**Hand-over note after the visit to a maker of steel trailer frames**

They can't find enough welders for short seams on frames and brackets. They want a six-axis robot arm for MIG/MAG welding, complete with wire feeder, wire spool, torch and power source. The control cabinet comes from their line builder. We expect to sell 200 sets a year.

**What it must do**
- Reach 1.5 m from the waist axis to the wrist centre.
- Carry 10 kg, with its centre up to 100 mm in front of the tool flange and 50 mm off its axis.
- Turn at 150°/s or more on the three main axes and 220°/s on the wrist axes. The waist must cover 300° in all.
- Repeat within ±0.1 mm.
- Weld at 300 A, 60% duty.
- Stop mechanically on the three main axes if a drive runs away, with a cheap repair afterwards.
- Let a line mechanic change the torch cable at the machine without opening the arm.

**Where it works**
- Indoors, two shifts, in spatter and grinding dust.
- The set may weigh 270 kg at most, power source included.
- The power source goes into a bay 850 mm long, 350 wide and 600 high, plugs included.

**What it must fit**
- Floor: four M16 anchors on a 300 mm square.
- Tool flange: ISO 9409-1-40-4-M6.
- Cabinet leads: heavy-duty plugs, sizes 16 B and 6 B.
- Supply: three-phase 380 V.
- Wire: 1.2 mm on 15 kg spools, 270 mm across, 100 wide, 50.5 bore.
- Torch: Euro central connector.

**Price and our own limits**
The set should sell for about €14,000 without the cabinet. We are a small machine builder. At this number we can't pay for dies or permanent moulds, and each arm gets two fitters and one hoist.

The designer's answer:

## What 10 kg at full reach asks of each axis

I estimate these masses: lower arm 19 kg, elbow with its drives 18, feeder 9, forearm 9, wrist 3, load 10. The last five, 49 kg, hang on the elbow.

- **Elbow:** their moment is 13.7 kg·m along the forearm and 9.2 kg·m above the axis. √(13.7² + 9.2²) = 16.5 kg·m, or 162 Nm in the worst attitude.
- **Shoulder, arm level:** (19 × 0.33 + 49 × 0.665 + 16.5) × 9.81 = 543 Nm before the leads.
- **Bend and roll:** the load's centre is √(210² + 50²) = 216 mm from the axis, so 21 Nm, and about 22 with the wrist.
- **Twist:** 98 N × 0.05 m = 4.9 Nm.
- **Waist:** it only accelerates. Arm and load at full reach come to about 76 kg m².

## Where the wire, the cable and the motors go

The shoulder stands 170 mm ahead of the waist axis. The lower arm is 665 mm long. The forearm's line lies 150 mm above the elbow, and the wrist is 650 mm along it. So 170 + 665 + √(150² + 650²) = 1,502 mm.

| Choice | Taken | Alternative | Why it loses |
|---|---|---|---|
| Torch cable | outside, feeder to torch | through forearm and wrist | The cable is 22 mm thick and the roll drive's tube has a 21 mm bore. Larger hollow drives cost too much, and a cable change would open the arm |
| Spool, 19 kg | on the turret | on the elbow | Adds 19 × 0.665 × 9.81 = 124 Nm; the shoulder then needs 667 Nm and has 650 |
| Feeder | on the elbow | on the turret | The 950 mm torch cable would also have to cross shoulder and elbow |
| Waist motor | on the axis | beside a hollow reducer | Needs a further gear pair and a larger reducer, against the price aim |
| Lower arm | cored aluminium | the same shape in iron | 2.7 times the weight; each 10 kg at mid-arm costs the shoulder 33 Nm |

The waist choice has a price: no lead can pass up the middle.

## Motors and reducers against those torques

Rated torque is the lesser of the reducer's rating and motor × ratio × efficiency, taken as 0.8 for cycloidal and 0.7 for strain wave gearing, and rounded down.

| Axis | Needs, Nm | Motor and gearing | Rated, Nm | Speed |
|---|---|---|---|---|
| Waist | acceleration | 2 kW, cycloidal 105:1 | 410 | 190°/s |
| Shoulder | 543 | 2 kW, cycloidal 129:1 | 650 | 173°/s |
| Elbow | 162 | 750 W, cycloidal 126:1 | 240 | 223°/s |
| Roll | 22 | 200 W, belt 32:48, strain wave 50:1 | 33 | 250°/s |
| Bend | 22 | 200 W, belt 32:32, strain wave 80:1 | 24 | 270°/s |
| Twist | 4.9 | 100 W, strain wave 80:1 | 10 | 336°/s |

At 410 Nm the waist gains 410 / 76 = 5.4 rad/s², before rotor inertia, so full speed takes about 0.6 s. The fastest motor is the elbow's: 223 / 6 × 126 = 4,680 rpm. That is above its 3,000 rpm rating and below its 5,000 rpm limit.

Both belts run ahead of their reducers, which divide any belt error by 50 or 80. The reducers' own main bearings carry the joints. The bend axis has a second bearing, on a trunnion in the opposite fork cheek.

## Castings that carry the joints

The lower arm is a closed box 82 mm deep with 8 mm walls. Its reducer screws bear on 12 mm webs. An M10 head alone would press 45,000 N / 106 mm² = 424 MPa into the aluminium, so a 5 mm steel ring lies under each screw circle.

The turret is ductile iron. It joins waist and shoulder, and also carries spool and stops.

## Stops that are spent in a runaway

Each main axis has a soft steel pin in a polyurethane sleeve. The waist's pin meets a hard post. Those of shoulder and elbow, in ears of the lower arm, meet cast lugs 2° past the range. A runaway bends the pin, which a set screw holds, and a new one goes in.

The waist pin should take about 455 J. Arm and load at 190°/s hold ½ × 76 × 3.32² = 419 J. The motor's 1.9 kg rotor, about 62 mm across, adds about 55 J at 345 rad/s. So at full speed, reach and load the pin falls short.

The shoulder's pin yields at a bending moment of 800 Nm and takes about 420 J as it bends through 30°. Its lug bears 27 mm from the ear and 125 mm from the axis, so the arm turns 27 × tan 30° / 125 = 0.125 rad meanwhile. Arm and load, about 57 kg m² round the shoulder, hold ½ × 57 × 3.02² = 260 J at 173°/s, and the motor's rotor adds about 70 J at 390 rad/s. With the arm stretched forward, gravity adds 543 × 0.125 = 68 J. That makes 398 J, but a motor still pushing with its peak of 1,900 Nm adds up to 1,900 × 0.125 = 238 J. This pin falls short too.

The elbow's pin yields at 340 Nm and bends through 20°, which takes 340 × 0.35 = 119 J. It stands 102 mm from the axis, so the elbow turns 27 × tan 20° / 102 = 0.096 rad meanwhile. What hangs on the elbow, about 13 kg m² round its axis, holds ½ × 13 × 3.89² = 98 J at 223°/s, and the rotor about 15 J more. Gravity adds up to 162 × 0.096 = 16 J. That is 129 J before the motor's push, so it falls short as well.

The pins of waist and elbow must be thicker, sized for these energies and for the motor's push until the cabinet cuts the drive. At the shoulder a thicker pin alone won't do. To take 636 J in 30° it would yield at 636 / 0.524 = 1,214 Nm and press its lug with 1,214 / 0.027 = 45,000 N, which is 5,620 Nm round the shoulder. Less the motor's 1,900 Nm, that tilts the waist's main bearing with 3,720 Nm, and it bears 3,320 for a moment. Once the drive is cut, nothing is taken off. Then even the present pin, which presses with 800 / 0.027 = 29,600 N, tilts the bearing with up to 29,600 × 0.125 = 3,700 Nm. So the shoulder's stop must give way further, at less force than the present pin's: under 3,320 / 0.125 = 26,600 N. Post, ears, lugs and the reducers' main bearings have to be worked out with all three stops, as thicker pins load them more.

## Leads across three moving joints

The servo conduit leaves the connector box and is aimed up and outward by a bracket on the foot. A free bow of 950 mm then rolls round with the waist. Loops of 590 and 620 mm cross shoulder and elbow. Welding cable, feeder cable and gas hose form a second pack in clamps of its own, stacked on the conduit's, so a burnt pack is changed alone.

Wrist leads pass through the hollow roll drive in an acetal tube. The last motor's leads make two turns round a guide tube on the bend axis, like a clock spring.

## A power source for a long, narrow bay

Control panel, bought inverter, duct and fan stand in one line. The duct sends all the fan's air through heat sink and coils. The case is folded steel, and the 2.5 mm lid carries the lifting handles.

## Materials and processes at 200 a year

Sand casting needs only patterns and core boxes. The price aim favours it over milling these shapes from solid, and dies are ruled out.

| Pieces | Material | Process | What it asks of the shape |
|---|---|---|---|
| Pedestal, mounting plate | grey cast iron | sand cast, milled | draft, machined faces at top and bottom |
| Turret | ductile iron | sand cast with cores, milled | core openings at the bores |
| Lower arm, elbow housing, wrist body | A356, aged to T6 | cored sand casting, milled | 1.5° draft, walls of 5 to 8 mm |
| Forearm tube, fork, fork covers, elbow's motor and rear covers | A356 | sand cast, machined | draft, flat joint faces |
| Drive tube, trunnion | C45 | turned | bearing seats on one axis |
| Tool flange | 42CrMo4 | turned, drilled | standard face |
| Torch adapter and arm, wrist plate | 6061-T6 | turned or milled | work from few sides |
| Stop pins | S235 | turned | plain cylinders |
| Feeder, power source, box | DC01 | laser, press brake | inner radius equal to thickness |
| Thick brackets, nut bars, box frame | S235 | laser, some bent, most tapped | thread length equal to thickness |
| Spool guard | polycarbonate | thermoformed | draft |
| Torch neck | copper | bent from tube | one bend |

Bought: servos with brakes and absolute encoders, reducers, belts, bearings, seals, clamps, sockets, wire drive, spool hub, crash mount, torch body with its wearing parts, and inverter.

## Building it with two fitters and one hoist

1. Anchor the pedestal; add box, mounting plate and waist reducer.
2. Screw down the turret through its motor bore, then fit its motors.
3. Hoist the lower arm, then the elbow, onto their pilots.
4. Lay the servo harness while box and elbow are open.
5. Fit the roll drive. Build the wrist on the bench and offer it up with its forearm.
6. Add the feeder and lay the welding pack, close the covers, then add spool, torch and power source. Gauge pins set each axis to zero.

For service, the roll belt comes out under the elbow's rear cover, where the wrist harness unplugs.

## Check against the brief

- **Reach 1.5 m:** met, 1,502 mm.
- **10 kg load:** met standing still on the other five axes, on estimated masses. On bend it isn't shown: 22 of 24 Nm leaves 2 Nm for the torch cable's pull and any error in the masses. Both have to be measured, and if they take more, bend needs a larger reducer.
- **Speeds:** met; the slowest main axis makes 173°/s against 150, the slowest wrist axis 250°/s against 220.
- **Waist 300°:** met, 330°.
- **±0.1 mm:** to be tested.
- **300 A at 60%:** met by the inverter, rated 350 A at 60%; the torch neck's heat is to be tested.
- **Runaway stops:** missed at full speed, reach and load. Before the motor's push, the waist's pin takes 455 of about 474 J, and the elbow's 119 of about 129 J in its worst attitude. With that push, the shoulder's takes 420 of up to 636 J when the arm comes down forward. With the drive cut, the shoulder's pin also tilts the waist's main bearing with up to 3,700 Nm, and it bears 3,320 for a moment. So a cheap repair isn't shown until the new stops spare that bearing. The new stops are to be tested on all three axes.
- **Torch cable change:** met; it leaves by its Euro plug, the neck's union nut and the torch clamp, with the arm closed. The crash mount's two wires must be unsoldered from the torch body.
- **Spatter and dust:** to be tested. Box, elbow and fork covers have gaskets.
- **Two shifts:** not shown. The reducers' life and the motors' heat have to be worked out over a real welding cycle.
- **270 kg:** met by estimate: 152 + 9 + 19 + 2 + 50 = 232 kg.
- **Bay:** met; 769 × 303 × 539 mm of 850 × 350 × 600, over lid screws, handles and plugs, with one in the remote socket at the back.
- **Floor, flange, cabinet plugs, supply, spool, torch connector:** met: 18 mm holes on a 300 mm square, four M6 on a 40 mm circle, 16 B and 6 B sockets, 3 × 380 V, a 50 mm hub for the 50.5 mm bore, and a Euro socket.
- **200 a year without dies:** met; the spool guard needs only a round former.
- **Two fitters, one hoist:** the order above lifts one unit at a time; whether the hours suffice is to be tried on the first arm.
- **€14,000:** not costed; bought parts, castings and hours must be priced before release. Outside torch cable, waist motor on its axis, sand castings and folded sheet serve it.

Trade-offs I accept:
- The torch cable limits twist to ±180°.
- Large sheets are brushed, and edges where milling meets cast skin are deburred, by hand.

Open, and not yet in the model that follows:
- Stronger runaway stops on waist and elbow, and one on the shoulder that takes more energy by giving way further, at less force. The model can't be released without them.
- A wider conduit bow at the waist, or conduit and cables made for its radius. The present bow flexes as on a 66 mm radius, where about 90 is usual.
- A proven coil for the last motor's leads. They bend on about 10 mm, and 10 mm of wrong length tightens that. Their permitted length has to be set and their flexing life tested at its tight end; if they break early, the coil needs more room.

design.py (build123d, millimetres) builds the pieces and their assembly, and ends with product, the parts list, where each made piece names the folder of its shop programs. Its other words: bodies: what moves as one, the first standing still; joins: how the copies of a body hold; joints: a tree, each at 0 in the pose drawn; holds_by: the pair that keeps a setting, or hand, or load; couples: gears, screws, belts and cables; cables: drawn only; order: each copy with the way it comes from, and how far; show: about six seconds of the product at work; stands: false if it is held, hung or bolted down; mounted: what a wall, door or bench holds; bends: pressed aside as the other moves; yearly: how many are made in a year; spec: the ratings, loads, sizes and flows of such a product; drives: what moves each axis; tools: tool points with their payload; harnesses: wires and cables with their ends, holds and runs, cut to length. Part 1 of 6:

FILE: design.py
"""Six-axis MIG/MAG welding robot, 1.5 m reach and 10 kg, with feeder, spool, torch and power source."""
import math
from contextlib import contextmanager
from dataclasses import dataclass, replace
from functools import cache

from build123d import *


# ---------------------------------------------------------------- kinds of feature
# A side is "+X" to "-Z". A spot (u, v) on it is (y, z), (x, z) or (x, y); a level is the third coordinate.
PITCH = {3: 0.5, 4: 0.7, 5: 0.8, 6: 1, 8: 1.25, 10: 1.5, 12: 1.75, 20: 1.5, 25: 1.5, 32: 1.5, 50: 1.5}  # ISO 261 coarse; from M20 EN 60423 gland threads
CLEAR = {3: 3.4, 4: 4.5, 5: 5.5, 6: 6.6, 8: 9, 10: 11, 12: 13.5}  # ISO 273 medium


@dataclass(frozen=True)
class Holes:
    """Like holes in one face: "drill", "tap" or "ream"; sink is a counterbore (diameter, depth); a slanted face has a frame of its own."""
    side: str
    level: float
    spots: tuple
    d: float
    depth: float
    kind: str = "drill"
    through: bool = False
    sink: tuple = ()
    point: float = 140
    frame: Location = None

    def passing(self, grip, **changes):
        """The clearance holes of the piece, grip thick, that is screwed onto this face."""
        return replace(Holes(self.side, self.level + int(self.side[0] + "1") * grip, self.spots, CLEAR[self.d], grip, through=True), **changes)


@dataclass(frozen=True)
class Seat:
    """A stepped bore: steps are (diameter, depth from the face); lead is the chamfer at each mouth."""
    side: str
    level: float
    centre: tuple
    steps: tuple
    lead: float = 0.5


@dataclass(frozen=True)
class DowelSlots:
    """Slots for dowels of diameter d. They point at what centres the piece, so that their dowels only clock it."""
    side: str
    level: float
    spots: tuple
    d: float
    depth: float
    angle: float = 0
    through: bool = False


@dataclass(frozen=True)
class Servo:
    frame: float
    length: float
    flange: float
    pilot: float
    pilot_h: float
    circle: float
    screw: int
    shaft: float
    shaft_l: float
    key: float
    end_screw: int


@dataclass(frozen=True)
class Reducer:
    """Sizes along the axis count from the face that seats on the housing, toward the output; only spigot_l counts away from it."""
    flange: float
    flange_t: float
    spigot: float
    spigot_l: float
    nose: float
    nose_l: float
    output: float
    heel: float
    face: float
    bore: float
    case_spots: tuple
    case_screw: int
    output_spots: tuple
    output_screw: int
    dowel: tuple = ()


def polar(r, angle, centre=(0, 0)):
    return centre[0] + r * math.cos(math.radians(angle)), centre[1] + r * math.sin(math.radians(angle))


def ring(circle, count, first=0, centre=(0, 0), step=None):
    return tuple(polar(circle / 2, first + k * (step or 360 / count), centre) for k in range(count))


def grid(us, vs):
    return tuple((u, v) for u in us for v in vs)


def both(size, middle=0):
    return middle - size, middle + size


# ---------------------------------------------------------------- axes and pose
SHOULDER = (-170, 520)
ARM_L, ELBOW_RISE, FOREARM_L, FLANGE_L = 665, 150, 650, 110
SHOULDER_POSE, ELBOW_POSE, BEND_POSE = 13, -45, -41
SHOULDER_RANGE, ELBOW_RANGE, OVERRUN = (-95, 70), (-85, 75), 2  # the buffers meet so far past each end
DRAFT = 1.5
SLOPE = math.tan(math.radians(DRAFT))
SLIP = 0.04  # comes off every spigot
SLIDE = 0.02  # goes onto a bearing's housing bore, G7
SLOT_PLAY = (1, 0.02)  # of a dowel in its slot: along, across
SHAFT_PRESS = 0.01  # goes onto a bearing's shaft, k5
FLOAT = 0.5  # end play of a sliding outer ring
EDGE_BREAK = 0.4  # on milled edges that a hand meets
SHEET = 1.5
LOCK_WASHER_T, EARTH_LUG_Z = 0.7, 5.9
SLOT_WASHER_T = 0.8  # ISO 7089 M4, over the slots that tension the belts
TAPPING_PILOT, SMALL_PILOT, LARGE_PILOT = 3.2, 2.3, 3.7  # for ST4.2, ST2.9 and ST4.8

# ---------------------------------------------------------------- bought drives
SERVO_130 = Servo(130, 150, 12, 110, 6, 145, 8, 22, 55, 8, 6)
SERVO_80 = Servo(80, 140, 8, 70, 3, 90, 5, 19, 35, 6, 5)
SERVO_60 = Servo(60, 104, 7, 50, 3, 70, 4, 14, 30, 5, 0)
SERVO_40 = Servo(40, 104, 5, 30, 2.5, 46, 3, 8, 25, 3, 3)
SOCKET_H, SOCKET_Z = {SERVO_80: 10, SERVO_60: 10, SERVO_40: 2}, {SERVO_80: -112, SERVO_60: -86, SERVO_40: -50}
POWER_SOCKET_130, ENCODER_SOCKET_130 = (92, 0, -49), (69, 32, -112)
WAIST_RV = Reducer(164, 22, 135, 27, 135, 27, 124, -27, 35, 26, ring(149, 16, 11.25), 6, ring(90, 9, 10), 10, ((0, -48),))
SHOULDER_RV = Reducer(189, 15, 160, 30, 160, 30, 140, -30, 38, 26, ring(174, 16, 11.25), 8, ring(112, 12, 15), 10, ((56, 0),))
ELBOW_RV = Reducer(133, 14, 113, 26, 113, 28, 94, -26, 36, 20, ring(123, 16, 11.25), 5, ring(72, 8, 22.5), 8, ((36, 0),))
ROLL_SW = Reducer(110, 12, 70, 8, 92, 26, 84, 2, 32, 38.2, ring(102, 12, 15), 4, ring(74, 12, 15), 4)
BEND_SW = Reducer(78, -8, 40, 12, 64, 15, 45, 2, 19, 10.2, ring(71, 8, 22.5), 3, ring(32, 8, 22.5), 5)
TWIST_SW = Reducer(73, 8, 38, 3, 56, 33, 32, 20.2, 37, 26.2, ring(65, 8, 22.5), 4, ring(18, 6), 3)
INPUT_GEARS = {"Waist": (SERVO_130, 36, 76, 24, 104), "Shoulder": (SERVO_130, 36, 59, 24, 79), "Elbow": (SERVO_80, 30, 39, 18, 104)}  # sleeve, its end, stem, its end
LIP_SEALS = {"Waist": (36, 50), "Shoulder": (36, 50), "Elbow": (30, 42)}  # DIN 3760
SEAL_W, CORD, CORD_AT = 7, 2, -5
FACE_RING, FACE_GROOVE = 37, (2.7, 1.5)  # O-ring on a cycloidal reducer's output: bore; groove wide, deep
SEAL_PRESS, BUSH_PRESS = 0.2, 0.5  # oversize of rubber parts
TWIST_DOWEL_ANGLE = 30
TWIST_DOWELS, TWIST_RINGS = ring(20, 2, TWIST_DOWEL_ANGLE), ((34, 1.5), (SERVO_40.pilot, 1))  # O-rings under the last reducer and its motor: bore, cord
RING_GAP = 0.8  # of an O-ring's cord
BELT_PITCH, BELT_W, BELT_T, PULLEY_L = 3, 9, 1.3, 18  # HTD 3M
SMALL_TEETH, LARGE_TEETH, ROLL_CENTRES, BEND_CENTRES = 32, 48, 52, 132

# ---------------------------------------------------------------- stops, zero holes and harness clamps
# At each axis's zero a gauge pin passes from the ZERO hole of one link into that of the next; it finds the motor's turn, and the encoder the rest.
# Shoulder and elbow stop as the waist does: a sleeved pin of soft steel in the lower arm meets a cast lug at each end, bends in a runaway, and is then renewed.
# The shoulder's pin yields at 800 Nm and takes 420 J in 30 degrees of bend; the elbow's yields at 340 Nm and takes 120 J in 20.
SHOULDER_DOG, ELBOW_DOG = (125, -55), (102, 67)  # the pins' places: radius, angle
STOP_PIN_D, ELBOW_PIN_D, STOP_PIN_L, SLEEVE_T, SLEEVE_L, DOG_TIP_Y = 24, 18, 106, 3, 28, 79
SHOULDER_ZERO, ELBOW_ZERO, ROLL_ZERO, BEND_ZERO, WAIST_ZERO = (116, -40), (100, 87), (62, 0), (-43, -17), (78, 82)
DRESS_Y, CLAMP_L, CLAMP_W, CLAMP_H, CLAMP_PITCH, CLAMP_PLATE_T = 192, 48, 30, 36, 33, 3  # DIN 3015-1 group 3
CLAMP_SPOTS = ring(CLAMP_PITCH, 2)
TRUNK_D, ARM_CONDUIT_D, MOTOR_CONDUIT_D, WELD_PACK_D, FOREARM_LEAD_D, WRIST_LEAD_D = 25, 21, 14, 25, 9, 4.5
CLIPS = {"Conduit clip": (MOTOR_CONDUIT_D, 14, 4), "Small clip": (WRIST_LEAD_D, 11, 4)}  # bore, reach, screw
WAIST_CLAMP, SHOULDER_CLAMP, ARM_CLAMPS = (120, (195, 450)), (105, (25, 458)), grid([32], (300, 440))  # on the outrigger: angle of the screws' line, place
OUTRIGGER_T, OUTRIGGER_TAB = 5, (30, 90)
OUTRIGGER_OUTLINE = ((30, 415), (184, 415, 10), (221, 437, 6), (196, 479, 6), (146, 450, 20), (48, 450, 8), (36, 494, 6), (-2, 484, 6), (14, 424, 6), (30, 420))
OUTRIGGER_TAPS = Holes("+Y", DRESS_Y, ring(CLAMP_PITCH, 2, *WAIST_CLAMP) + ring(CLAMP_PITCH, 2, *SHOULDER_CLAMP), 6, OUTRIGGER_T, "tap", True)

# ---------------------------------------------------------------- pedestal and mounting plate
FOOT, FOOT_X, FOOT_T, CORNER_R = 354, 25, 28, 20
TOP, TOP_Z, TOP_T = 274, 300, 28
PEDESTAL_PARTING, PEDESTAL_DRAFT, PEDESTAL_WALL = -50, 1.1, 14
UPRIGHT_Y, UPRIGHT_FRONT, UPRIGHT_EDGE_R = (67, 127), -98, 8
UPRIGHT_BACK = ((128, 18, 0), (-6, 150, 50), (-6, 222, 40), (88, 250, 14), (88, 284, 0))
UPRIGHT_ROOM = ((98, -10, 0), (98, 27, 0), (-20, 144, 60), (-20, 232, 50), (66, 258, 4), (66, 272, 4), (-54, 272, 6), (-54, 310, 0))
FOOT_HOLE, FOOT_HOLE_X, TOP_HOLE, UPRIGHT_BLEND = 90, -20, 124, 6
ANCHORS = Holes("-Z", 0, grid(both(150, FOOT_X), both(150)), 18, FOOT_T, through=True)
TOOLING_HOLES = Holes("-Z", 0, (*grid((-70, 110), [160]), *grid([180], both(30)), *grid([42], both(26))), 8, FOOT_T, through=True)
TOOLING_SINKS = replace(TOOLING_HOLES, d=14, depth=8, through=False, point=118)
# A bracket on the foot aims both harnesses up and outward, and the outrigger takes them along the turret's circle.
# Between the two they form a standing bow that rolls round with the waist, clear of floor, foot and box.
LOOP_FOOT, LOOP_RISE, LOOP_CLAMP_AT = ((-32, 20), (136, 173)), 55, (145, 73)
LOOP_WING = ((136, 12), (173, 12), (173, 72, 8), (134, 99, 6), (117, 75, 6), (136, 50, 10))
WING_TAPS = Holes("+X", LOOP_FOOT[0][1], ring(CLAMP_PITCH, 2, LOOP_RISE - 90, LOOP_CLAMP_AT), 6, OUTRIGGER_T, "tap", True)
PLATE_BOLTS = Holes("+Z", TOP_Z, grid(both(115), both(115)), 12, TOP_T, "tap", True)
PLATE_SEAT = Seat("+Z", TOP_Z, (0, 0), ((160, 11),))
PLATE, PLATE_PAD, PLATE_BOSS = 272, 48, 176
PLATE_LAND, PLATE_SPIGOT_L = 244, 10  # behind the slots in its edges the plate bears on the pedestal all round
PLATE_UNDER, PLATE_FIELD, PLATE_PAD_Z, WAIST_Z = 308, 320, 324, 327
PLATE_HOLES, PLATE_WASHER_T, PLATE_RIB = PLATE_BOLTS.passing(PLATE_PAD_Z - TOP_Z), 2.5, (30, 3)
PLATE_ZERO_HOLE = Holes("+Z", PLATE_FIELD + PLATE_RIB[1], (WAIST_ZERO,), 8, 10, "ream")
PLATE_TOOLING_HOLES = Holes("+Z", PLATE_FIELD, grid(both(16), [110]), 7, PLATE_FIELD - TOP_Z, through=True)
PLATE_TOOLING_SINKS = replace(TOOLING_SINKS, level=TOP_Z, spots=PLATE_TOOLING_HOLES.spots)
WAIST_SEAT = Seat("+Z", WAIST_Z, (0, 0), ((WAIST_RV.spigot, WAIST_RV.spigot_l + 2),))  # its floor shuts the grease in
WAIST_DRAIN = Holes("-Z", TOP_Z - PLATE_SPIGOT_L, ((30, 0),), 6, 8, "tap", True)  # grease outlet
WAIST_CASE_TAPS = Holes("+Z", WAIST_Z, WAIST_RV.case_spots, 6, 15, "tap")
# The waist's stop: a soft pin on the turret meets a hard post. In a runaway the pin bends 27 mm at about 18 kN, takes 455 J, and is then renewed.
STOP_R, STOP_L, STOP_W, STOP_BASE, STOP_POST, STOP_H, STOP_SEAT_Z = 120, 56, 22, 20, 16, 49, 316
STOP_TAPS = Holes("+Z", TOP_Z, grid(both(17.5), [-STOP_R]), 10, 22, "tap")  # the post's screws pass through the plate into the pedestal
PLATE_STOP_HOLES = STOP_TAPS.passing(STOP_SEAT_Z - TOP_Z)
STOP_HOLES = Holes("+Z", STOP_BASE, tuple((u, 0) for u, _ in STOP_TAPS.spots), CLEAR[10], STOP_BASE, through=True, sink=(17, 10))

# ---------------------------------------------------------------- connector box
# A tub welded tight at every seam, screwed down by ears outside it, and shut by the socket plate on a gasket.
BOX_X, BOX_L, BOX_W, BOX_H, BOX_PLATE_T = 80, 111, 126, 143, 3
BOX_FLOOR_SPOTS, BOX_EAR = (*grid([-9], both(28)), (85, 72)), 18
BOX_INLET, BOX_EARTH_AT = (40, 41), (-42, 22)
BOX_FRAME_T, BOX_RIM, BOX_MOUTH = 5, 7, (both(60), (9, 141))
BOX_FRAME_TAPS = Holes("+X", BOX_L + BOX_FRAME_T, grid(both(65.5), (5, 75, 145)) + ((0, 5), (-5, 145.5)), 3, BOX_FRAME_T, "tap", True)
POWER_INLET, SIGNAL_INLET = (-40, 84, 113), (30, 103, 80)  # y, z, length of the bulkhead housings 16 B and 6 B, holes 103 x 32 and 70 x 32
BOARD_L, BOARD_W, BOARD_T, BOARD_Z, SPACER_H = 116, 72, 1.6, 104, 8
BOARD_SPOTS, CELL_ROWS = grid(both(45), both(31)), (1, -20)

# ---------------------------------------------------------------- turret
COLLAR_D, COLLAR_Z, BARREL_D, BARREL_Z, TURRET_TOP, TURRET_FLOOR = 149, 357, 164, 384, 444, 378
TURRET_ROOM_D, TURRET_ROOF = 126, 430
HOUSING_D, MOTOR_FACE_Y, WEB_Y, SHOULDER_SEAT_Y, SKIRT_Y = 206, 24, 40, 74, 98
TRAY_SIDE = ((-40, BARREL_Z), (-40, 398), (-78, 398, 20), (-198, 415, 8), (-232, 448), (-243, 444), (-206, 401, 12), (-78, BARREL_Z, 20))
TRAY_PLAN = ((-30, -76), (-30, 76), (-250, 76), (-250, 36), (-205, -12, 10))
TURRET_WEB = ((-30, 390), (-30, 436), (-66, 440, 10), (-76, 530), (-236, 446), (-202, 408), (-78, 390))
SPOOL_PAD_Y, SPOOL_PAD, WAIST_PAD, SHOULDER_PAD = -86, ((-20, 54), (386, 432)), 122, 142
LUG_Z, LUG_T, LUG_X, LUG_Y, STOP_BOSS_D = 410, 14, (0, 92), (45, 136), 52
HOUSING_BACK, TRAY_RIBS = (184, 30), (-188, -168, -112)  # boss behind the reducer's bore: diameter, y
BRIDGE, BRIDGE_Y = ((-20, 386), (-20, 442), (-67, 442), (-67, 500), (-130, 500), (-130, 394), (-78, 386)), 76
HORN_X, HORN_Y, HORN_TOP, STOP_LUG_Y = 38, (67, 85), 508, 60  # the horn carries the shoulder motor's conduit
TURRET_PILOT = Seat("-Z", COLLAR_Z, (0, 0), ((WAIST_RV.output, WAIST_Z + WAIST_RV.face - COLLAR_Z),))
WAIST_MOTOR_SEAT = Seat("+Z", TURRET_TOP, (0, 0), ((SERVO_130.pilot, TURRET_TOP - TURRET_FLOOR),))
WAIST_SEAL_SEAT = Seat("+Z", TURRET_FLOOR, (0, 0), ((LIP_SEALS["Waist"][1], SEAL_W), (40, SEAL_W + 4)))  # the seal is renewed through the motor's bore
WAIST_STEM_BORE = Seat("-Z", WAIST_Z + WAIST_RV.face, (0, 0), ((32, 5),))
WAIST_GREASE = Holes("+X", COLLAR_D / 2, ((0, 367),), 6, 11, "tap", frame=Rot(0, 0, 30))  # grease inlet
WAIST_GREASE_WAY = replace(WAIST_GREASE, d=5, depth=59, kind="drill", through=True)  # between two screws, to the room under the seal
TURRET_HOLES = Holes("-Z", WAIST_Z + WAIST_RV.face, WAIST_RV.output_spots, 11, 16, through=True)
TURRET_SLOT = DowelSlots("-Z", WAIST_Z + WAIST_RV.face, WAIST_RV.dowel, 6, 7, 90)
WAIST_MOTOR_TAPS = Holes("+Z", TURRET_TOP, ring(SERVO_130.circle, 4, 45), 8, 16, "tap")
SHOULDER_SEAT = Seat("+Y", SKIRT_Y, SHOULDER, ((191, SKIRT_Y - SHOULDER_SEAT_Y), (SHOULDER_RV.spigot, 56)))
SHOULDER_CASE_TAPS = Holes("+Y", SHOULDER_SEAT_Y, tuple((SHOULDER[0] + u, SHOULDER[1] + v) for u, v in SHOULDER_RV.case_spots), 8, 18, "tap")
SHOULDER_MOTOR_SEAT = Seat("-Y", MOTOR_FACE_Y, SHOULDER, ((SERVO_130.pilot, 7), (LIP_SEALS["Shoulder"][1], 7 + SEAL_W), (42, 18)))
SHOULDER_MOTOR_TAPS = Holes("-Y", MOTOR_FACE_Y, ring(SERVO_130.circle, 4, 45, SHOULDER), 8, 10, "tap")  # blind: grease lies behind
SHOULDER_GREASE = Holes("-X", SHOULDER[0] - HOUSING_D / 2, ((62, SHOULDER[1]),), 6, 23, "tap", True)
SHOULDER_GREASE_WAY = (25, (SHOULDER[0] - 71.5, SHOULDER[1]), (42.5, 65))  # a scallop in the bore leads past the reducer's spigot: cutter, centre, y
STOP_PIN_SEAT = Holes("-Z", LUG_Z, ((0, STOP_R),), STOP_PIN_D, TURRET_TOP - LUG_Z, "ream", True)
STOP_PIN_TAP = Holes("+Y", STOP_R + STOP_BOSS_D / 2, ((0, 428),), 6, (STOP_BOSS_D - STOP_PIN_D) / 2, "tap", True)
TURRET_ZERO_HOLES = (Holes("-Z", LUG_Z, (WAIST_ZERO,), 8, LUG_T, "ream", True), Holes("+Y", BRIDGE_Y, (polar(*SHOULDER_ZERO, SHOULDER),), 8, 10, "ream"))
TRAY_DRAINS = Holes("-Z", BARREL_Z, grid([-96], (-22, -2)), 5, 20, through=True)
SPOOL_TAPS = Holes("-Y", SPOOL_PAD_Y, grid((0, 36), (400, 418)), 8, 14, "tap")
LUG_TAPS = Holes("-Z", LUG_Z, grid((42, 78), [124]), 8, LUG_T, "tap", True)
HORN_CLIP_TAP = Holes("+Z", HORN_TOP, ((HORN_X, 73),), 4, 11, "tap")
HOUSING_CLIP_TAP = Holes("+Z", 614, ((-120, 50),), 4, 10, "tap")

# ---------------------------------------------------------------- lower arm (origin on the shoulder axis)
ARM_Y, ARM_WALL, ARM_EDGE_R, ARM_COVER_Y = (100, 182), 8, 11, 184
ARM_PARTING = sum(ARM_Y) / 2
ARM_OUTLINE = ((0, 0, 104), (373, 164, -300), (361, 512, -300), (0, ARM_L, 88), (-358, 506, -300), (-374, 162, -300))  # arcs: centre, radius; hollow ones negative
ARM_BEVEL, ARM_BEVEL_RUN = 16, ((223, 164, 150), (211, 500, 150))  # along both edges of the inner face; it runs out in arcs toward the hubs
ARM_FACE_Y, ARM_WEB_Y = 112, 124
ARM_PILOTS = (Seat("-Y", ARM_Y[0], (0, 0), ((164, 6), (SHOULDER_RV.output, 12))), Seat("-Y", ARM_Y[0], (0, ARM_L), ((117, 6), (ELBOW_RV.output, 12))))
ARM_HOLES = (Holes("-Y", ARM_FACE_Y, SHOULDER_RV.output_spots, 11, 12, through=True), Holes("-Y", ARM_FACE_Y, tuple((u, ARM_L + v) for u, v in ELBOW_RV.output_spots), 9, 12, through=True))
ARM_DRAINS = Holes("-Y", ARM_FACE_Y, grid([0], (0, ARM_L)), 6, 12, "tap", True)  # grease outlets
ARM_SLOTS = DowelSlots("-Y", ARM_FACE_Y, (SHOULDER_RV.dowel[0], (ELBOW_RV.dowel[0][0], ARM_L)), 6, 7)
EAR_Y, EAR_L, EAR_R, EAR_SCREW_Y = 124, 56, (24, 19), 156  # the ears stand back, so that the stop pins have a length to bend in
ARM_PIN_SEATS = tuple(Holes("-Y", EAR_Y, (at,), d, EAR_L, "ream", True) for at, d in ((polar(*SHOULDER_DOG), STOP_PIN_D), (polar(*ELBOW_DOG, (0, ARM_L)), ELBOW_PIN_D)))
ARM_PIN_TAPS = tuple(Holes(side, seat.spots[0][1] + int(side[0] + "1") * r, ((seat.spots[0][0], EAR_SCREW_Y),), 6, r - seat.d / 2, "tap", True)
                     for side, seat, r in zip(("-Z", "+Z"), ARM_PIN_SEATS, EAR_R))
ARM_ZERO_HOLES = Holes("-Y", EAR_Y, (polar(*SHOULDER_ZERO), polar(*ELBOW_ZERO, (0, ARM_L))), 8, EAR_L, "ream", True)
ARM_CLAMP_TAPS = Holes("+Y", DRESS_Y, tuple(s for at in ARM_CLAMPS for s in ring(CLAMP_PITCH, 2, 0, at)), 6, 18, "tap", True)
ARM_MOUTHS, HUB_COVER_T, HUB_COVER_RIM = {0: 134, ARM_L: 104}, 3, 16
# Steel rings spread the reducer screws' 45 and 28 kN over the T6 webs, at 120 and 80 MPa; friction then holds 4500 and 1200 Nm.
SCREW_RING_T, SCREW_RINGS = 5, {SHOULDER_RV: (133, 90), ELBOW_RV: (94, 50)}  # outside, bore
HUB_COVER_TAPS = {z: Holes("+Y", ARM_COVER_Y, ring(d + HUB_COVER_RIM, 6, 0, (0, z)), 4, 10, "tap", True) for z, d in ARM_MOUTHS.items()}

# ---------------------------------------------------------------- elbow (origin on the elbow axis, forearm toward -x)
ELBOW_HALF, ELBOW_WALL, NOSE_X, ELBOW_BACK, ELBOW_SEAT_Y, WELL_Y = 73, 7, -122, 101, 76, -68
ELBOW_ROUNDS = ((NOSE_X, 70, 0), (-85, 92, 0), (ELBOW_BACK, 97, -8))  # x, radius, drop of the centre
ELBOW_BELLY = (77, 57)  # underside at the nose and at the back
ELBOW_BARREL_D, ELBOW_NECK_HALF, ELBOW_WELL_D = 154, 62, 128
ELBOW_NECK = ((76, -5), (80, 100), (-112, 100), (-108, 72, 10), (-72, -22))
ELBOW_MOUTH = (112, 143, 30, ELBOW_RISE - 13.5)  # wide, high, corner, middle
RIB_X, RIB_Y, RIB_W, RIB_LOW, RIB_TOP = (-66, 58), (12, 44), 18, ELBOW_RISE + 78, ELBOW_RISE + 93
ROLL_SEAT_X, ROLL_PLATE_X, ROLL_PLATE_T = -100, 36, 8
ELBOW_SEAT = Seat("+Y", SKIRT_Y, (0, 0), ((135, SKIRT_Y - ELBOW_SEAT_Y), (ELBOW_RV.spigot, 51)))
ELBOW_CASE_TAPS = Holes("+Y", ELBOW_SEAT_Y, ELBOW_RV.case_spots, 5, 13, "tap")
ELBOW_MOTOR_WALL = 17
ELBOW_MOTOR_SEAT = Seat("-Y", 0, (0, 0), ((SERVO_80.pilot, 4), (LIP_SEALS["Elbow"][1], 4 + SEAL_W), (35, ELBOW_MOTOR_WALL)))
ELBOW_MOTOR_TAPS = Holes("-Y", 0, ring(SERVO_80.circle, 4, 45), 5, 10, "tap")  # blind: grease lies behind
ELBOW_GREASE = Holes("+X", ELBOW_BARREL_D / 2, ((30, -10),), 6, 14, "tap", True)
CAP_D, CAP_L, CAP_WALL, CAP_GRIP, CAP_CIRCLE, CAP_GROOVE = 149, 92, 4, 55, 135, 11
CAP_TAPS = Holes("-Y", WELL_Y, ring(CAP_CIRCLE, 4), 5, 12, "tap")
CAP_HOLES = Holes("-Z", 0, CAP_TAPS.spots, 5.5, CAP_GRIP, through=True)
ROLL_SEAT = Seat("-X", NOSE_X, (0, ELBOW_RISE), ((ROLL_SW.flange, ROLL_SEAT_X - NOSE_X), (74, 36)))
ROLL_CASE_TAPS = Holes("-X", ROLL_SEAT_X, tuple((u, ELBOW_RISE + v) for u, v in ROLL_SW.case_spots), 4, 14, "tap", True)
ROLL_PLATE_SPOTS = grid(both(40), (-6, 20))
ROLL_PLATE_TAPS = Holes("+X", ROLL_PLATE_X, tuple((u, ELBOW_RISE + v) for u, v in ROLL_PLATE_SPOTS), 5, 14, "tap", True)
BACK_COVER_L, BACK_COVER_GRIP = 24, 8
BACK_TAPS = Holes("+X", ELBOW_BACK, (*grid(both(57), [ELBOW_RISE + 50]), *grid(both(63), [ELBOW_RISE - 58])), 4, 12, "tap", True)
BACK_HOLES = Holes("+X", BACK_COVER_L, tuple((u, v - ELBOW_RISE) for u, v in BACK_TAPS.spots), 4.5, BACK_COVER_L, through=True, sink=(9, BACK_COVER_L - BACK_COVER_GRIP))
TRAY_TAPS = Holes("+Z", RIB_TOP, grid(RIB_X, RIB_Y), 6, 13, "tap")
SPARE_TAPS = Holes("+Z", RIB_LOW, grid(RIB_X, [-40]), 6, 15, "tap", True)
ELBOW_GLAND_TAP = Holes("+Y", ELBOW_HALF, ((74, ELBOW_RISE + 30),), 32, ELBOW_WALL, "tap", True)
ELBOW_ZERO_HOLES = (Holes("+Y", 77, (polar(*ELBOW_ZERO),), 8, 6, "ream"), Holes("-X", NOSE_X, ((ROLL_ZERO[0], ELBOW_RISE),), 4, 8, "ream"))
ROLL_DOWEL_SPOTS = grid(both(40), [7])
LEDGE_SPOTS = tuple((u, ELBOW_RISE + v) for u, v in ROLL_DOWEL_SPOTS)
LEDGE_DOWEL = Holes("+X", ROLL_PLATE_X, LEDGE_SPOTS[:1], 4, 7, "ream")
LEDGE_SLOT = DowelSlots("+X", ROLL_PLATE_X, LEDGE_SPOTS[1:], 4, 6)

# ---------------------------------------------------------------- roll drive and forearm
ROLL_BEARING = (25, 37, 7)  # 6805
ROLL_BEARING_SEAT = Seat("-Z", 0, (0, 0), ((ROLL_BEARING[1] + SLIDE, ROLL_BEARING[2]), (34, ROLL_PLATE_T)), 0.3)
ROLL_PLATE_OUTLINE = ((-48, 28, 6), (-48, -14, 6), (-31, -22, 8), (-31, -82, 6), (31, -82, 6), (31, -22, 8), (48, -14, 6), (48, 28, 6))
ROLL_PLATE_HOLES = Holes("+Z", ROLL_PLATE_T, ROLL_PLATE_SPOTS, 5.5, ROLL_PLATE_T, through=True)
ROLL_PLATE_DOWELS = Holes("-Z", 0, ROLL_DOWEL_SPOTS, 4, ROLL_PLATE_T, "ream", True)
TIE_T, TIE_EDGE, TIE_LEG, TIE_H = 2, -54, -27, 58  # bracket that keeps the cables off the roll belt
TIE_OUTLINE = ((27, -1), (27, 34), (13, 46), (13, TIE_H + 1), (1, TIE_H + 1), (1, 46), (-13, 34), (-13, -1))
STEADY_WEB, STEADY_H = 26, 26.5  # bracket that carries the cable tube's rear end
NUT_BAR_T, NUT_BAR = 4, ((20.5, -29.5, 1), (35, -29.5, 2), (35, 29.5, 2), (20.5, 29.5, 1), (20.5, 20.3, 4), (30.5, 20.3), (30.5, -20.3), (20.5, -20.3, 4))
NUT_BAR_TAPS = Holes("+Z", NUT_BAR_T, ring(SERVO_60.circle, 2, -45, step=90), 4, NUT_BAR_T, "tap", True)
BELT_TAKE_UP, ROLL_TRAVEL, ROLL_INPUT_X, ROLL_PULLEY_X = 2, (-1.5, 3), -84, 49  # the roll motor slides so far to tighten and to slacken
# Turned pieces: (diameter, up to z) from z = 0, outside and inside.
DRIVE_TUBE = (((28 - SLIP, 3), (44, 8), (28, 123 - FLOAT), (ROLL_BEARING[0] + SHAFT_PRESS, 131), (ROLL_BEARING[0] - SLIP / 2, 154)), ((21, 154),))
DRIVE_TUBE_HOLES = Holes("-Z", 3, ring(36, 4, 45), 3.4, 5, through=True)
DRIVE_FLAT = (12, (146, 156))  # under the pulley's set screw
CABLE_TUBE = (((46, 4), (19, 215)), ((16, 215),))
RING_X, TUBE_X, FORK_X = -124, -146, -419
ROLL_RING = (((138, 22),), ((96, 4), (ROLL_SW.output, 8), (19.2, 15), (86, 22)))
ROLL_RING_HOLES = Holes("+Z", 15, ROLL_SW.output_spots, 4.5, 7, through=True)
ROLL_RING_TAPS = Holes("+Z", 22, ring(114, 12, 15), 5, 14, "tap")
RING_ZERO_HOLE = Holes("+Z", 22, (ROLL_ZERO,), 4, 22, "ream", True)
CABLE_TUBE_TAPS = Holes("+Z", 15, ring(35, 4, 45), 3, 7, "tap", True)
CABLE_TUBE_HOLES = Holes("-Z", 0, CABLE_TUBE_TAPS.spots, 3.4, 4, through=True)
TUBE_L, TUBE_D, TUBE_BORE, TUBE_SPIGOT, TUBE_SPIGOT_L = TUBE_X - FORK_X, (97, 92), 78, 86, 2
ROOT_FLANGE, WRIST_FLANGE = (132, 12), (115, 10)
ROOT_HOLES = Holes("-Z", 0, ROLL_RING_TAPS.spots, 5.5, ROOT_FLANGE[1], through=True)
ROOT_ZERO_HOLE = Holes("-Z", 0, (ROLL_ZERO,), 4.5, ROOT_FLANGE[1], through=True)
WRIST_END_HOLES = Holes("+Z", TUBE_L, ring(104, 12, 15), 4.5, WRIST_FLANGE[1], through=True)

# ---------------------------------------------------------------- fork and wrist (origin at the wrist centre)
FORK_L, FORK_R, FORK_HALF, FORK_GAP, FORK_THROAT, FORK_FLOOR, FORK_POCKET_R = FOREARM_L + FORK_X, 52, 74, 43, 84, 58, 41
FORK_POCKET_END, FORK_ROOM = 196, (90, 210, 48, 45)  # from x, to x, half width, half height
BEND_SEAT = Seat("-Y", -FORK_FLOOR, (0, 0), ((BEND_SW.nose, FORK_FLOOR - FORK_GAP),))
BEND_CASE_TAPS = Holes("-Y", -FORK_FLOOR, BEND_SW.case_spots, 3, 10, "tap")
BEND_PLATE_T, BEND_PLATE_SPOTS, BEND_PULLEY_Y = 5, grid((-42, 47), both(22)), -71
BEND_PLATE_TAPS = Holes("-Y", -FORK_FLOOR, tuple((BEND_CENTRES + u, v) for u, v in BEND_PLATE_SPOTS), 4, 10, "tap", True)
BEND_MOTOR_TAPS = Holes("+Z", BEND_PLATE_T, ring(SERVO_60.circle, 4, 45), 4, BEND_PLATE_T, "tap", True)
TRUNNION_SEAT = Seat("+Y", FORK_FLOOR, (0, 0), ((48, FORK_FLOOR - FORK_GAP),))
TRUNNION_TAPS = Holes("+Y", FORK_FLOOR, ring(60, 4, 45), 4, 10, "tap")
FORK_CLIP_TAP = Holes("+Y", FORK_FLOOR, ((80, -11),), 4, 10, "tap")
FORK_EYE = Holes("+X", 224, ((0, 0),), 16, 9, through=True)
FORK_PILOT = Seat("+X", FORK_L, (0, 0), ((TUBE_SPIGOT, 3),))
FORK_ZERO_HOLE = Holes("+Y", FORK_HALF, (BEND_ZERO,), 4, FORK_HALF - FORK_GAP, "ream", True)
FORK_TAPS = Holes("+X", FORK_L, WRIST_END_HOLES.spots, 4, 11.5, "tap")
COVER_SPOTS = ((-45.5, 0), *grid([106], both(45.5)), *grid([196], both(35)))
COVER_TAPS = tuple(Holes(side, level, COVER_SPOTS, 3, 9, "tap") for side, level in (("-Y", -FORK_HALF), ("+Y", FORK_HALF)))
COVER_R, COVER_END, COVER_RIM, COVER_H, COVER_WALL = 50, 205, 6, 21, 3.5
GASKET_T, GASKET_GAP = 1, 0.8  # free and squeezed
COVER_HOLES = Holes("+Z", COVER_RIM + 6, COVER_SPOTS, 3.4, COVER_RIM + 6, through=True, sink=(6, 8.5))
BEND_BEARING = (35, 47, 7)  # 6807
TRUNNION = (((70, 4), (48 - SLIP, 19), (38, 21), (BEND_BEARING[0] + SHAFT_PRESS, 28)), ((28, 28),))
TRUNNION_HOLES = Holes("-Z", 0, TRUNNION_TAPS.spots, 4.5, 4, through=True)
TRUNNION_JACKS = Holes("-Z", 0, ring(60, 2), 4, 4, "tap", True)  # screws in these draw it out
WRIST_HALF, WRIST_R, WRIST_FRONT, WRIST_BACK, WRIST_BOX, WRIST_WALL = 41, 46, -50, 75, 30, 5
WRIST_INSIDE, GUIDE_Y, GUIDE_FLANGE_T, GUIDE_L = 31, 29, 1.5, 58
WRIST_PILOT = Seat("-Y", -WRIST_HALF, (0, 0), ((BEND_SW.output, 2),))
WRIST_HOLES = Holes("-Y", 2 - WRIST_HALF, BEND_SW.output_spots, 5.5, 8, through=True)
WRIST_BEARING_SEAT = Seat("+Y", WRIST_HALF, (0, 0), ((BEND_BEARING[1] + SLIDE, BEND_BEARING[2] + FLOAT + GUIDE_FLANGE_T), (44, WRIST_HALF - GUIDE_Y)))
WRIST_TAPS = Holes("-X", WRIST_FRONT, grid(both(33), both(31)), 4, 12, "tap")
WRIST_DOWEL_SPOTS = grid(both(35), [0])
WRIST_DOWEL = Holes("-X", WRIST_FRONT, WRIST_DOWEL_SPOTS[:1], 4, 7, "ream")
WRIST_SLOT = DowelSlots("-X", WRIST_FRONT, WRIST_DOWEL_SPOTS[1:], 4, 6)
WRIST_ZERO_HOLE = Holes("+Y", WRIST_HALF, (BEND_ZERO,), 4, 6, "ream")
# A tube that turns with the wrist carries the last motor's leads out through the trunnion; they coil round its end like a clock spring.
LEAD_GUIDE = (((43.8, 3), (BEND_BEARING[1] - SLIP, 3 + GUIDE_FLANGE_T), (26, GUIDE_L)), ((20, GUIDE_L),))
GUIDE_EYE, GUIDE_SLIT, LEAD_BUSH_L = Holes("+X", 13, ((5, GUIDE_L - 7),), 8, 9, through=True), 2.5, 5  # the eye lies off centre and points into the coil
WRIST_PLATE_T = 10
WRIST_PLATE_SEAT = Seat("+Z", WRIST_PLATE_T, (0, 0), ((TWIST_SW.spigot, TWIST_SW.spigot_l + RING_GAP * TWIST_RINGS[0][1]), (SERVO_40.pilot, WRIST_PLATE_T)))
MOTOR_RING_GROOVE = (32.6, RING_GAP * TWIST_RINGS[1][1])
TWIST_ZERO_HOLES = (Holes("+Y", WRIST_HALF, ((0, WRIST_PLATE_T / 2),), 4, 6, point=118), Holes("-X", -25, ((0, 6),), 4, 6, point=118))  # a gauge with two pins spans plate and flange
WRIST_PLATE_HOLES = Holes("+Z", WRIST_PLATE_T, WRIST_TAPS.spots, 4.5, WRIST_PLATE_T, through=True, sink=(8, 4))
WRIST_PLATE_DOWELS = Holes("+Z", WRIST_PLATE_T, WRIST_DOWEL_SPOTS, 4, WRIST_PLATE_T, "ream", True)
TWIST_CASE_TAPS = Holes("+Z", WRIST_PLATE_T, TWIST_SW.case_spots, 4, WRIST_PLATE_T, "tap", True)
TWIST_MOTOR_TAPS = Holes("+Z", WRIST_PLATE_T, ring(SERVO_40.circle, 4, 45), 3, WRIST_PLATE_T, "tap", True)
FLANGE_T = 15
TOOL_FLANGE = (((50 - SLIP / 2, FLANGE_T),), ((TWIST_SW.output, 2), (11.5, 8), (25, FLANGE_T)))  # ISO 9409-1-40-4-M6, spigot 50 h8
FLANGE_HOLES = Holes("+Z", 8, TWIST_SW.output_spots, 3.4, 6, through=True)
FLANGE_SLOTS = DowelSlots("-Z", TOOL_FLANGE[1][0][1], TWIST_DOWELS, 3, 6, TWIST_DOWEL_ANGLE, True)
FLANGE_TAPS = Holes("+Z", FLANGE_T, ring(40, 4, 45), 6, FLANGE_T, "tap", True)
FLANGE_DOWEL = Holes("+Z", FLANGE_T, ((20, 0),), 6, 6, "ream")

# ---------------------------------------------------------------- torch (z from the tool flange outward)
ADAPTER_T, ADAPTER_LAP, ADAPTER_BEVEL = 20, 2, 5
ADAPTER = (((70, ADAPTER_T),), ((50, ADAPTER_LAP), (12, ADAPTER_T)))
ADAPTER_HOLES = Holes("+Z", ADAPTER_T, FLANGE_TAPS.spots, 6.6, ADAPTER_T - ADAPTER_LAP, through=True, sink=(11, 8))
ADAPTER_SLOT = DowelSlots("-Z", ADAPTER_LAP, FLANGE_DOWEL.spots, 6, 7)
MOUNT_D, MOUNT_L, STEM_D = 44, 61, 14
MOUNT_TAPS = Holes("+Z", ADAPTER_T, ring(32, 3, 90, step=90), 4, 11, "tap")
MOUNT_DOWEL = Holes("+Z", ADAPTER_T, ((13, 0),), 4, 6, "ream")
TORCH_ARM_Z, TORCH_ARM_T, TORCH_OFFSET, TORCH_D = 108, 20, 100, 22
TORCH_ARM_OUTLINE = ((-22, -12, 3), (-10, -12, 5), (0, -16, 14), (10, -12, 5), (72, -12, 6), (78, -17, 4), (87, -17, 5), (100, -22, 20), (113, -17, 5),
                     (126, -17, 3), (126, 17, 3), (78, 17, 4), (72, 12, 6), (-22, 12, 3))
KEY_PIN_D, KEYWAY_DEPTH = 4, 2  # a pin in each clamp runs in a keyway of what it grips
SLIT = 2
CLAMPS = ((-14.5, 12), (118.5, 17))  # screw's place along the arm, half width there
NECK_OD, NECK_WALL, NECK_Z, NECK_STRAIGHT, NECK_R, NECK_ANGLE, NECK_END = 16, 3.5, 139, 88, 70, 28, 56
SLEEVE_D, NOZZLE_L = 18, 62
# The neck's spigot enters the torch body one way only, by the step on its end; a union nut draws its collar onto the body.
TORCH_END, SPIGOT_D, SPIGOT_L, SPIGOT_STEP, SPIGOT_COLLAR, GAS_BORE = 137, 12, 20, (1.5, 4), (18.4, 10), 6.5
NECK_SPIGOT = (((SPIGOT_D - SLIP, SPIGOT_L), (SPIGOT_COLLAR[0], SPIGOT_L + SPIGOT_COLLAR[1])), ((GAS_BORE, SPIGOT_L + NECK_Z - TORCH_END), (NECK_OD + 0.1, SPIGOT_L + SPIGOT_COLLAR[1])))
UNION_D, UNION_THREAD_D, UNION_THREAD_L, UNION_LIP = 23, 20, 8, 3

# ---------------------------------------------------------------- wire feeder (origin under the middle of its front)
FEEDER_AT, FEEDER_L, FEEDER_HALF, FEEDER_H, FEEDER_BEVEL, FEEDER_SPLIT = (-77, 66, 112), 256, 88, 196, (30, 26), -5
TRAY_T, TRAY_LIP, FEEDER_FOOT_H = 3, 16, 16
FEEDER_FEET = grid((18, FEEDER_L - 18), both(73))
WIRE_LINE, EURO_FLANGE, EURO_BODY = (-25, 90), 88, 30
EURO_SPOTS = ring(66, 3, 90, WIRE_LINE)
COVER_SCREWS = grid((11, FEEDER_L - 11), (8, 48))
LID_SCREWS = grid((11, FEEDER_L - 11), (-18, -46))
LID_VENTS = tuple((y + 3 * (row % 2), 9 + 5 * row) for row in range(6) for y in range(-76, -30, 6))
SKIRT_SCREWS = grid((50, FEEDER_L - 50), [11])
HINGE_X, HINGE_L, HINGE_LEAF, HINGE_T = both(70, FEEDER_L / 2), 40, 18, 4
LID_PANEL, LID_LINE, FRONT_SCREW = (both(78, FEEDER_L / 2), (102, 126)), 0.3, (18, 12)
SILL_Y, BUMPER_SPOTS, BUMPER_H = -82.5, grid(both(70, FEEDER_L / 2), [12]), 4.5  # the bumpers press the lid out against its latch
LATCH_AT, LATCH_W, LATCH_H, LATCH_TRAVEL = (FEEDER_L / 2, 44), 28, 46, 8
FEED_X, FEED_HALF, FEED_PLATE_Y, FEED_ROLL_D, FEED_ROLL_X = 140, 64, -4, 30, 30
FEED_SPOTS, FEED_FOOT_SPOTS = grid(both(56, FEED_X), (88, 124)), grid(both(50, FEED_X), [-22])
EURO_STEM_D, FEED_BOSS_L, FEED_BOSS_H, FEED_BOSS_Y = 12, 16, 24, -39  # the drive's outlet boss grips the Euro socket's brass stem, and so takes the wire's thrust
WIRE_GUIDE_D, WIRE_GUIDE_BORE, WIRE_GUIDE_GAP = 5, 2, 11  # the guides end so far from each nip
VALVE_AT, FEEDER_INLET = (66, 46), (190, 132)

# ---------------------------------------------------------------- spool
SPOOL_AT, SPOOL_D, SPOOL_W, SPOOL_BORE, HUB_D, SPOOL_Y = (90, 551), 270, 100, 50.5, 50, -120  # the smallest bore of EN ISO 544
BRACKET_T, STAY_T, STAY_W, STAY_L, STAY_ARM, STAY_LEAN, STAY_EYE, GUARD_LEAN = 8, 6, 46, 238, 156, 15, 128, 26
STAY_BACK, STAY_SWEEP, STAY_SPACER = 87, 39, 45  # the eye lies over the middle of the winding and looks along its tangent
BRACKET_OUTLINE = ((-20, 388, 4), (82, 388, 10), (128, 515, 30), (190, 614, 12), (146, 634, 12), (48, 560, 30), (34, 432, 16), (-20, 432, 4))
AXLE_D, AXLE_FLANGE_T, AXLE_CIRCLE, AXLE_SHOULDER, AXLE_FLAT = 22, 11, 46, 31, 9.5
HUB_WEB, HUB_ROOM_D, BRAKE_D, BRAKE_T, BRAKE_SPRING_L = 66, 38, 36, 2, 20  # 110 N on two friction washers drag with 1.1 Nm
BRAKE_SPRING = (2.5, 26, 4.5, 32)  # wire, coil, turns, free length
AXLE_HOLES = Holes("+Y", SPOOL_PAD_Y, ring(AXLE_CIRCLE, 4, -GUARD_LEAN, SPOOL_AT), CLEAR[6], BRACKET_T, through=True)
STAY_SCREWS = ((-36, 37), (-29, 73))
STAY_TAPS = Holes("+Y", SPOOL_PAD_Y, tuple(polar(v, 90 - STAY_LEAN, polar(STAY_BACK + u, -STAY_LEAN, SPOOL_AT)) for u, v in STAY_SCREWS), 6, BRACKET_T, "tap", True)
GUARD_R, GUARD_DEPTH, GUARD_CORNER, GUARD_EDGE = (158, 166), 93, 16, 24
GUARD_T, GUARD_WALL = 2.2, 2  # floor and wall, drawn from 4 mm sheet
GUARD_SWELL = 0.1  # allowance for the side of the floor that forms away from the tool

# ---------------------------------------------------------------- power source (origin on the floor under the middle of its front)
WELDER_X, WELDER_L, WELDER_HALF, WELDER_FLOOR, WELDER_H = 965, 655, 145, 30, 477
PANEL_X, WELDER_CHIN, LID_SKIRT = 27, 148, 39
LID_T = 2.5  # the handles lift the whole power source by it
VENT_X, VENT_Z, VENT_PITCH, VENT_SLOT = (83, 190), (74, 338), 6, 3
GRILLE_T, GRILLE_RIM = 2, 4
WELDER_LID_SCREWS = grid((63, 330, 597), [454])
WELDER_SIDE_SCREWS = (150, 330, 490)
WELDER_BACK_SCREWS = (70, 200, 330, 450)
LOUVRES, LOUVRE_Z, LOUVRE_PITCH, LOUVRE_HALF, LOUVRE_SCREW_Y = 6, 128, 36, 141, 128
LOUVRE_PATH = ((2, 0), (2, 13), (PANEL_X, 28), (PANEL_X, 8))
HANDLE_X, HANDLE_SPAN, HANDLE_H, HANDLE_W = (75, 588), 176, 62, 26

WELDER_FEET, FOOT_TUBE = grid((100, 540), both(112)), (50, 30, 2, 40)  # wide, high, wall, long
METERS, METER_SIZE, LAMPS, KNOBS = grid([70], (436, 382)), (96, 46), grid((-10, -41, -72), [449]), grid((-10, -60, -110), [396])
WELDER_PLUS, WELDER_CONTROL, WELDER_MINUS = grid((92, 0, -92), [82])
WELD_HOLE, WELD_KEY, SOCKET_FLANGE = 31, (5, 18), 36  # keyed panel hole of a 13 mm pin socket: key wide, out to
SOCKET_SPOTS = grid(both(13.5), both(13.5))
MODULE_SPOTS, EARTH_AT, REMOTE_AT = grid((180, 500), both(90)), (600, 110), (5, 322)
FAN_AT, FAN_SIZE, FAN_T, BREAKER_AT, MAINS_AT = (0, 200), 172, 51, (-60, 390), (70, 390)
FAN_CIRCLE, FAN_BORE = 162, 148  # round 17251 frame
FAN_SPOTS = ring(FAN_CIRCLE, 4, 45, FAN_AT)
BOND_AT, MODULE_EARTH_AT = (580, -114), (440, -96)  # the two ends of the module's earth wire
MODULE_FRONT, MODULE_BACK, MODULE_TOP, MODULE_STUD_Z, BREAKER_DEPTH = 170, 510, 330, 110, 60
DUCT_SPOTS, SINK_WINDOW, COIL_WINDOW = grid((-56, 0, 56), [132]), (both(77), (148, 244)), (both(50), (104, 124))  # heights above the deck

# ---------------------------------------------------------------- harness holds: thread, bore
GLANDS = {"Box gland": (50, TRUNK_D), "Elbow gland": (32, ARM_CONDUIT_D), "Feeder gland": (32, WELD_PACK_D), "Mains gland": (25, 15)}


# ================================================================ features
CUT, KEEP = Mode.SUBTRACT, Mode.INTERSECT


def spot(axis, level, u=0, v=0):
    return Vector({"X": (level, u, v), "Y": (u, level, v), "Z": (u, v, level)}[axis[-1]])


def outward(side):
    return spot(side, int(side[0] + "1"))


def facing(side, level, u=0, v=0, x=None):
    """A place whose z points to that side."""
    return Plane(spot(side, level, u, v), x_dir=outward(x or ("+Y" if side[1] == "X" else "+X")), z_dir=outward(side)).location


def plane_at(axis, level):
    return {"X": Plane.YZ.offset(level), "Y": Plane.XZ.offset(-level), "Z": Plane.XY.offset(level)}[axis]


def faces_at(shape, side, level):
    """The flat faces on this level that look to that side."""
    return [face for face in shape.faces().filter_by(GeomType.PLANE)
            if face.normal_at().dot(outward(side)) > 0.999 and abs(face.center().dot(spot(side, 1)) - level) < 0.01]


def joined(arcs):
    """A sketch bounded by these points and three-point arcs, with straight lines between them."""
    with BuildSketch() as sketch:
        with BuildLine():
            for arc, after in zip(arcs, arcs[1:] + arcs[:1]):
                if len(arc) == 3:
                    ThreePointArc(*arc)
                if (arc[-1] - after[0]).length > 1e-6:
                    Line(arc[-1], after[0])
        make_face()
    return sketch.sketch


def outline(*corners):
    """A polygon of corners (u, v) or (u, v, radius)."""
    points, arcs = [Vector(*c[:2]) for c in corners], []
    for k, (corner, p) in enumerate(zip(corners, points)):
        radius = corner[2] if len(corner) > 2 else 0
        a, b = (points[k - 1] - p).normalized(), (points[(k + 1) % len(points)] - p).normalized()
        half = math.radians(a.get_angle(b)) / 2
        arcs.append([p + a * radius / math.tan(half), p + (a + b).normalized() * (radius / math.sin(half) - radius), p + b * radius / math.tan(half)] if radius else [p])
    return joined(arcs)


def wrapped(circles, inset=0):
    """The outline that runs anticlockwise round circles (u, v, radius); a negative radius makes a hollow."""
    circles, normals, arcs = [(Vector(u, v), r - inset) for u, v, r in circles], [], []
    for (a, ra), (b, rb) in zip(circles, circles[1:] + circles[:1]):
        normals.append(math.degrees(math.atan2((b - a).Y, (b - a).X) - math.acos((ra - rb) / (b - a).length)))
    for k, (centre, r) in enumerate(circles):
        sweep_angle = (normals[k] - normals[k - 1]) % 360 - 360 * (r < 0)
        arcs.append([centre + Vector(*polar(r, normals[k - 1] + sweep_angle * f)) for f in (0, 0.5, 1)])
    return joined(arcs)


def rect(us, vs, radius=0):
    return outline((us[0], vs[0], radius), (us[1], vs[0], radius), (us[1], vs[1], radius), (us[0], vs[1], radius))


def discs(d, *spots):
    with BuildSketch() as sketch:
        with Locations(*(spots or [(0, 0)])):
            Circle(d / 2)
    return sketch.sketch


def pads(w, h, *spots, radius=0):
    with BuildSketch() as sketch:
        with Locations(*(spots or [(0, 0)])):
            RectangleRounded(w, h, radius) if radius else Rectangle(w, h)
    return sketch.sketch


def slots(length, width, *spots, angle=0):
    with BuildSketch() as sketch:
        with Locations(*spots):
            SlotOverall(length, width, rotation=angle)
    return sketch.sketch


def spokes(r0, r1, width, count, first=0, radius=0):
    with BuildSketch() as sketch:
        with PolarLocations((r0 + r1) / 2, count, first):
            RectangleRounded(r1 - r0, width, radius) if radius else Rectangle(r1 - r0, width)
    return sketch.sketch


def hexagon(across):
    with BuildSketch() as sketch:
        RegularPolygon(across / 2, 6, major_radius=False)
    return sketch.sketch


def stop_lug(centre, r, angle, side, pin):
    """The lug that a sleeved pin at this radius and angle meets, anticlockwise (1) or clockwise (-1) of it."""
    corners = ((r - 42, 0, 0), (r + 9, 0, 2), (r + 9, 18, 6), (r - 52, 36, 0))
    return outline(*[(*polar(pin / 2 + SLEEVE_T + v, angle + 90 * side, polar(u, angle, centre)), radius) for u, v, radius in corners][::side])


def prism(axis, start, end, sketch, mode=Mode.ADD, taper=0):
    """Extrudes a sketch along an axis from one level to another."""
    along = spot(axis, end - start).normalized()
    faces = [plane_at(axis, start) * face for face in sketch.faces()]
    extrude([face if face.normal_at().dot(along) > 0 else -face for face in faces], abs(end - start), dir=along, taper=taper, mode=mode)


def drafted(axis, start, parting, end, sketch, mode=Mode.ADD, edge=0):
    """A cast prism, drafted both ways from its parting, with its end edges rounded."""
    with BuildPart() as body:
        for level in (start, end):
            prism(axis, parting, level, sketch, taper=DRAFT)
        if edge:
            ends = body.faces().sort_by(Axis((0, 0, 0), spot(axis, 1)))
            fillet(ends[0].edges() + ends[-1].edges(), edge)
    add(body.part, mode=mode)


def blend(axis, sections, mode=Mode.ADD):
    """A ruled loft through (level, sketch)."""
    loft([plane_at(axis, level) * sketch.face() for level, sketch in sections], ruled=True, mode=mode)


def spun(profile, *places, mode=Mode.ADD):
    """Revolves corners (r, z) about the z of each place."""
    with BuildPart() as body:
        revolve(Plane.XZ * outline(*profile).face(), Axis.Z)
    with Locations(*(places or [Location()])):
        add(body.part, mode=mode)


def contour(steps, sign, lead=0.5, start=0):
    """Corners (r, z) along turned steps, with a chamfer at each edge; sign is 1 outside, -1 in a bore."""
    corners, z = [], start
    for k, (d, end) in enumerate(steps):
        r = d / 2
        rises = k == 0 or sign * (d - steps[k - 1][0]) > 2 * lead
        falls = k == len(steps) - 1 or sign * (d - steps[k + 1][0]) > 2 * lead
        corners += [(r - sign * lead, z), (r, z + lead)] if rises and lead else [(r, z)]
        corners += [(r, end - lead), (r - sign * lead, end)] if falls and lead else [(r, end)]
        z = end
    return corners


def turned(outside, inside=(), start=0, lead=0.5, at=(), mode=Mode.ADD):
    bore = contour(inside, -1, lead, start) if inside else [(0, start), (0, outside[-1][1])]
    spun(contour(outside, 1, lead, start) + bore[::-1], *at, mode=mode)


def drill_size(holes):
    """The drill's diameter, and how deep its full diameter goes."""
    if holes.kind == "tap":
        return round(holes.d - PITCH[holes.d] + 0.01, 1), holes.depth + (2 if holes.through else 3) * PITCH[holes.d]
    if holes.kind == "ream":
        return holes.d - 0.2, holes.depth + 1
    return holes.d, holes.depth + 0.5 * holes.through


def cut_depth(holes):
    """How deep the hole has its named diameter."""
    return holes.depth + holes.through * (2 * PITCH[holes.d] if holes.kind == "tap" else 0.5)


def point_length(d, angle=140):
    return d / 2 / math.tan(math.radians(angle / 2))


def hole_places(holes):
    return [(holes.frame or Location()) * facing(holes.side, holes.level, *s) for s in holes.spots]


def drilled(*patterns):
    for holes in patterns:
        (d, deep), r, full = drill_size(holes), holes.d / 2, cut_depth(holes)
        mouth = [(holes.sink[0] / 2, 0), (holes.sink[0] / 2, -holes.sink[1]), (r, -holes.sink[1])] if holes.sink else [(r, 0)]
        profile = [(0, 0), *mouth, (r, -full), (d / 2, -full), (d / 2, -deep), (0, -deep - point_length(d, holes.point))]
        spun(list(dict.fromkeys(profile)), *hole_places(holes), mode=CUT)


def slotted(*patterns):
    for slot in patterns:
        floor = slot.level - int(slot.side[0] + "1") * slot.depth
        prism(slot.side[1], slot.level, floor, slots(*(slot.d + play for play in SLOT_PLAY), *slot.spots, angle=slot.angle), CUT)


def bored(*seats):
    for seat in seats:
        wall, top = [], 0
        for d, depth in seat.steps:
            wall += [(d / 2 + seat.lead, -top), (d / 2, -top - seat.lead), (d / 2, -depth)]
            top = depth
        spun([(0, 0), *wall, (0, -top)], facing(seat.side, seat.level, *seat.centre), mode=CUT)


def folded(axis, start, end, path, t=SHEET):
    """Bent sheet: path is one face, the metal lies to its left, and the inner radius is the thickness."""
    points = [Vector(*p) for p in path]
    lefts = [Vector(a.Y - b.Y, b.X - a.X).normalized() for a, b in zip(points, points[1:])]
    near, far = [], []
    for p, a, b in zip(points, lefts[:1] + lefts, lefts + lefts[-1:]):
        turn, q = a.cross(b).Z, p + (a + b) * (t / (1 + a.dot(b)))
        radii = (0, 0) if abs(turn) < 1e-6 else (2 * t, t) if turn > 0 else (t, 2 * t)
        near.append((p.X, p.Y, radii[0]))
        far.append((q.X, q.Y, radii[1]))
    prism(axis, start, end, outline(*near, *far[::-1]))


def flange(axis, start, end, path, t=SHEET):
    """A tab bent from an edge, with a relief at each end."""
    prism(axis, start - 2, end + 2, pads(4 * t + 2, 4 * t + 2, path[1]), CUT)
    folded(axis, start, end, path, t)


# ================================================================ base
def pedestal_lean(x):
    return abs(x - PEDESTAL_PARTING) * math.tan(math.radians(PEDESTAL_DRAFT))
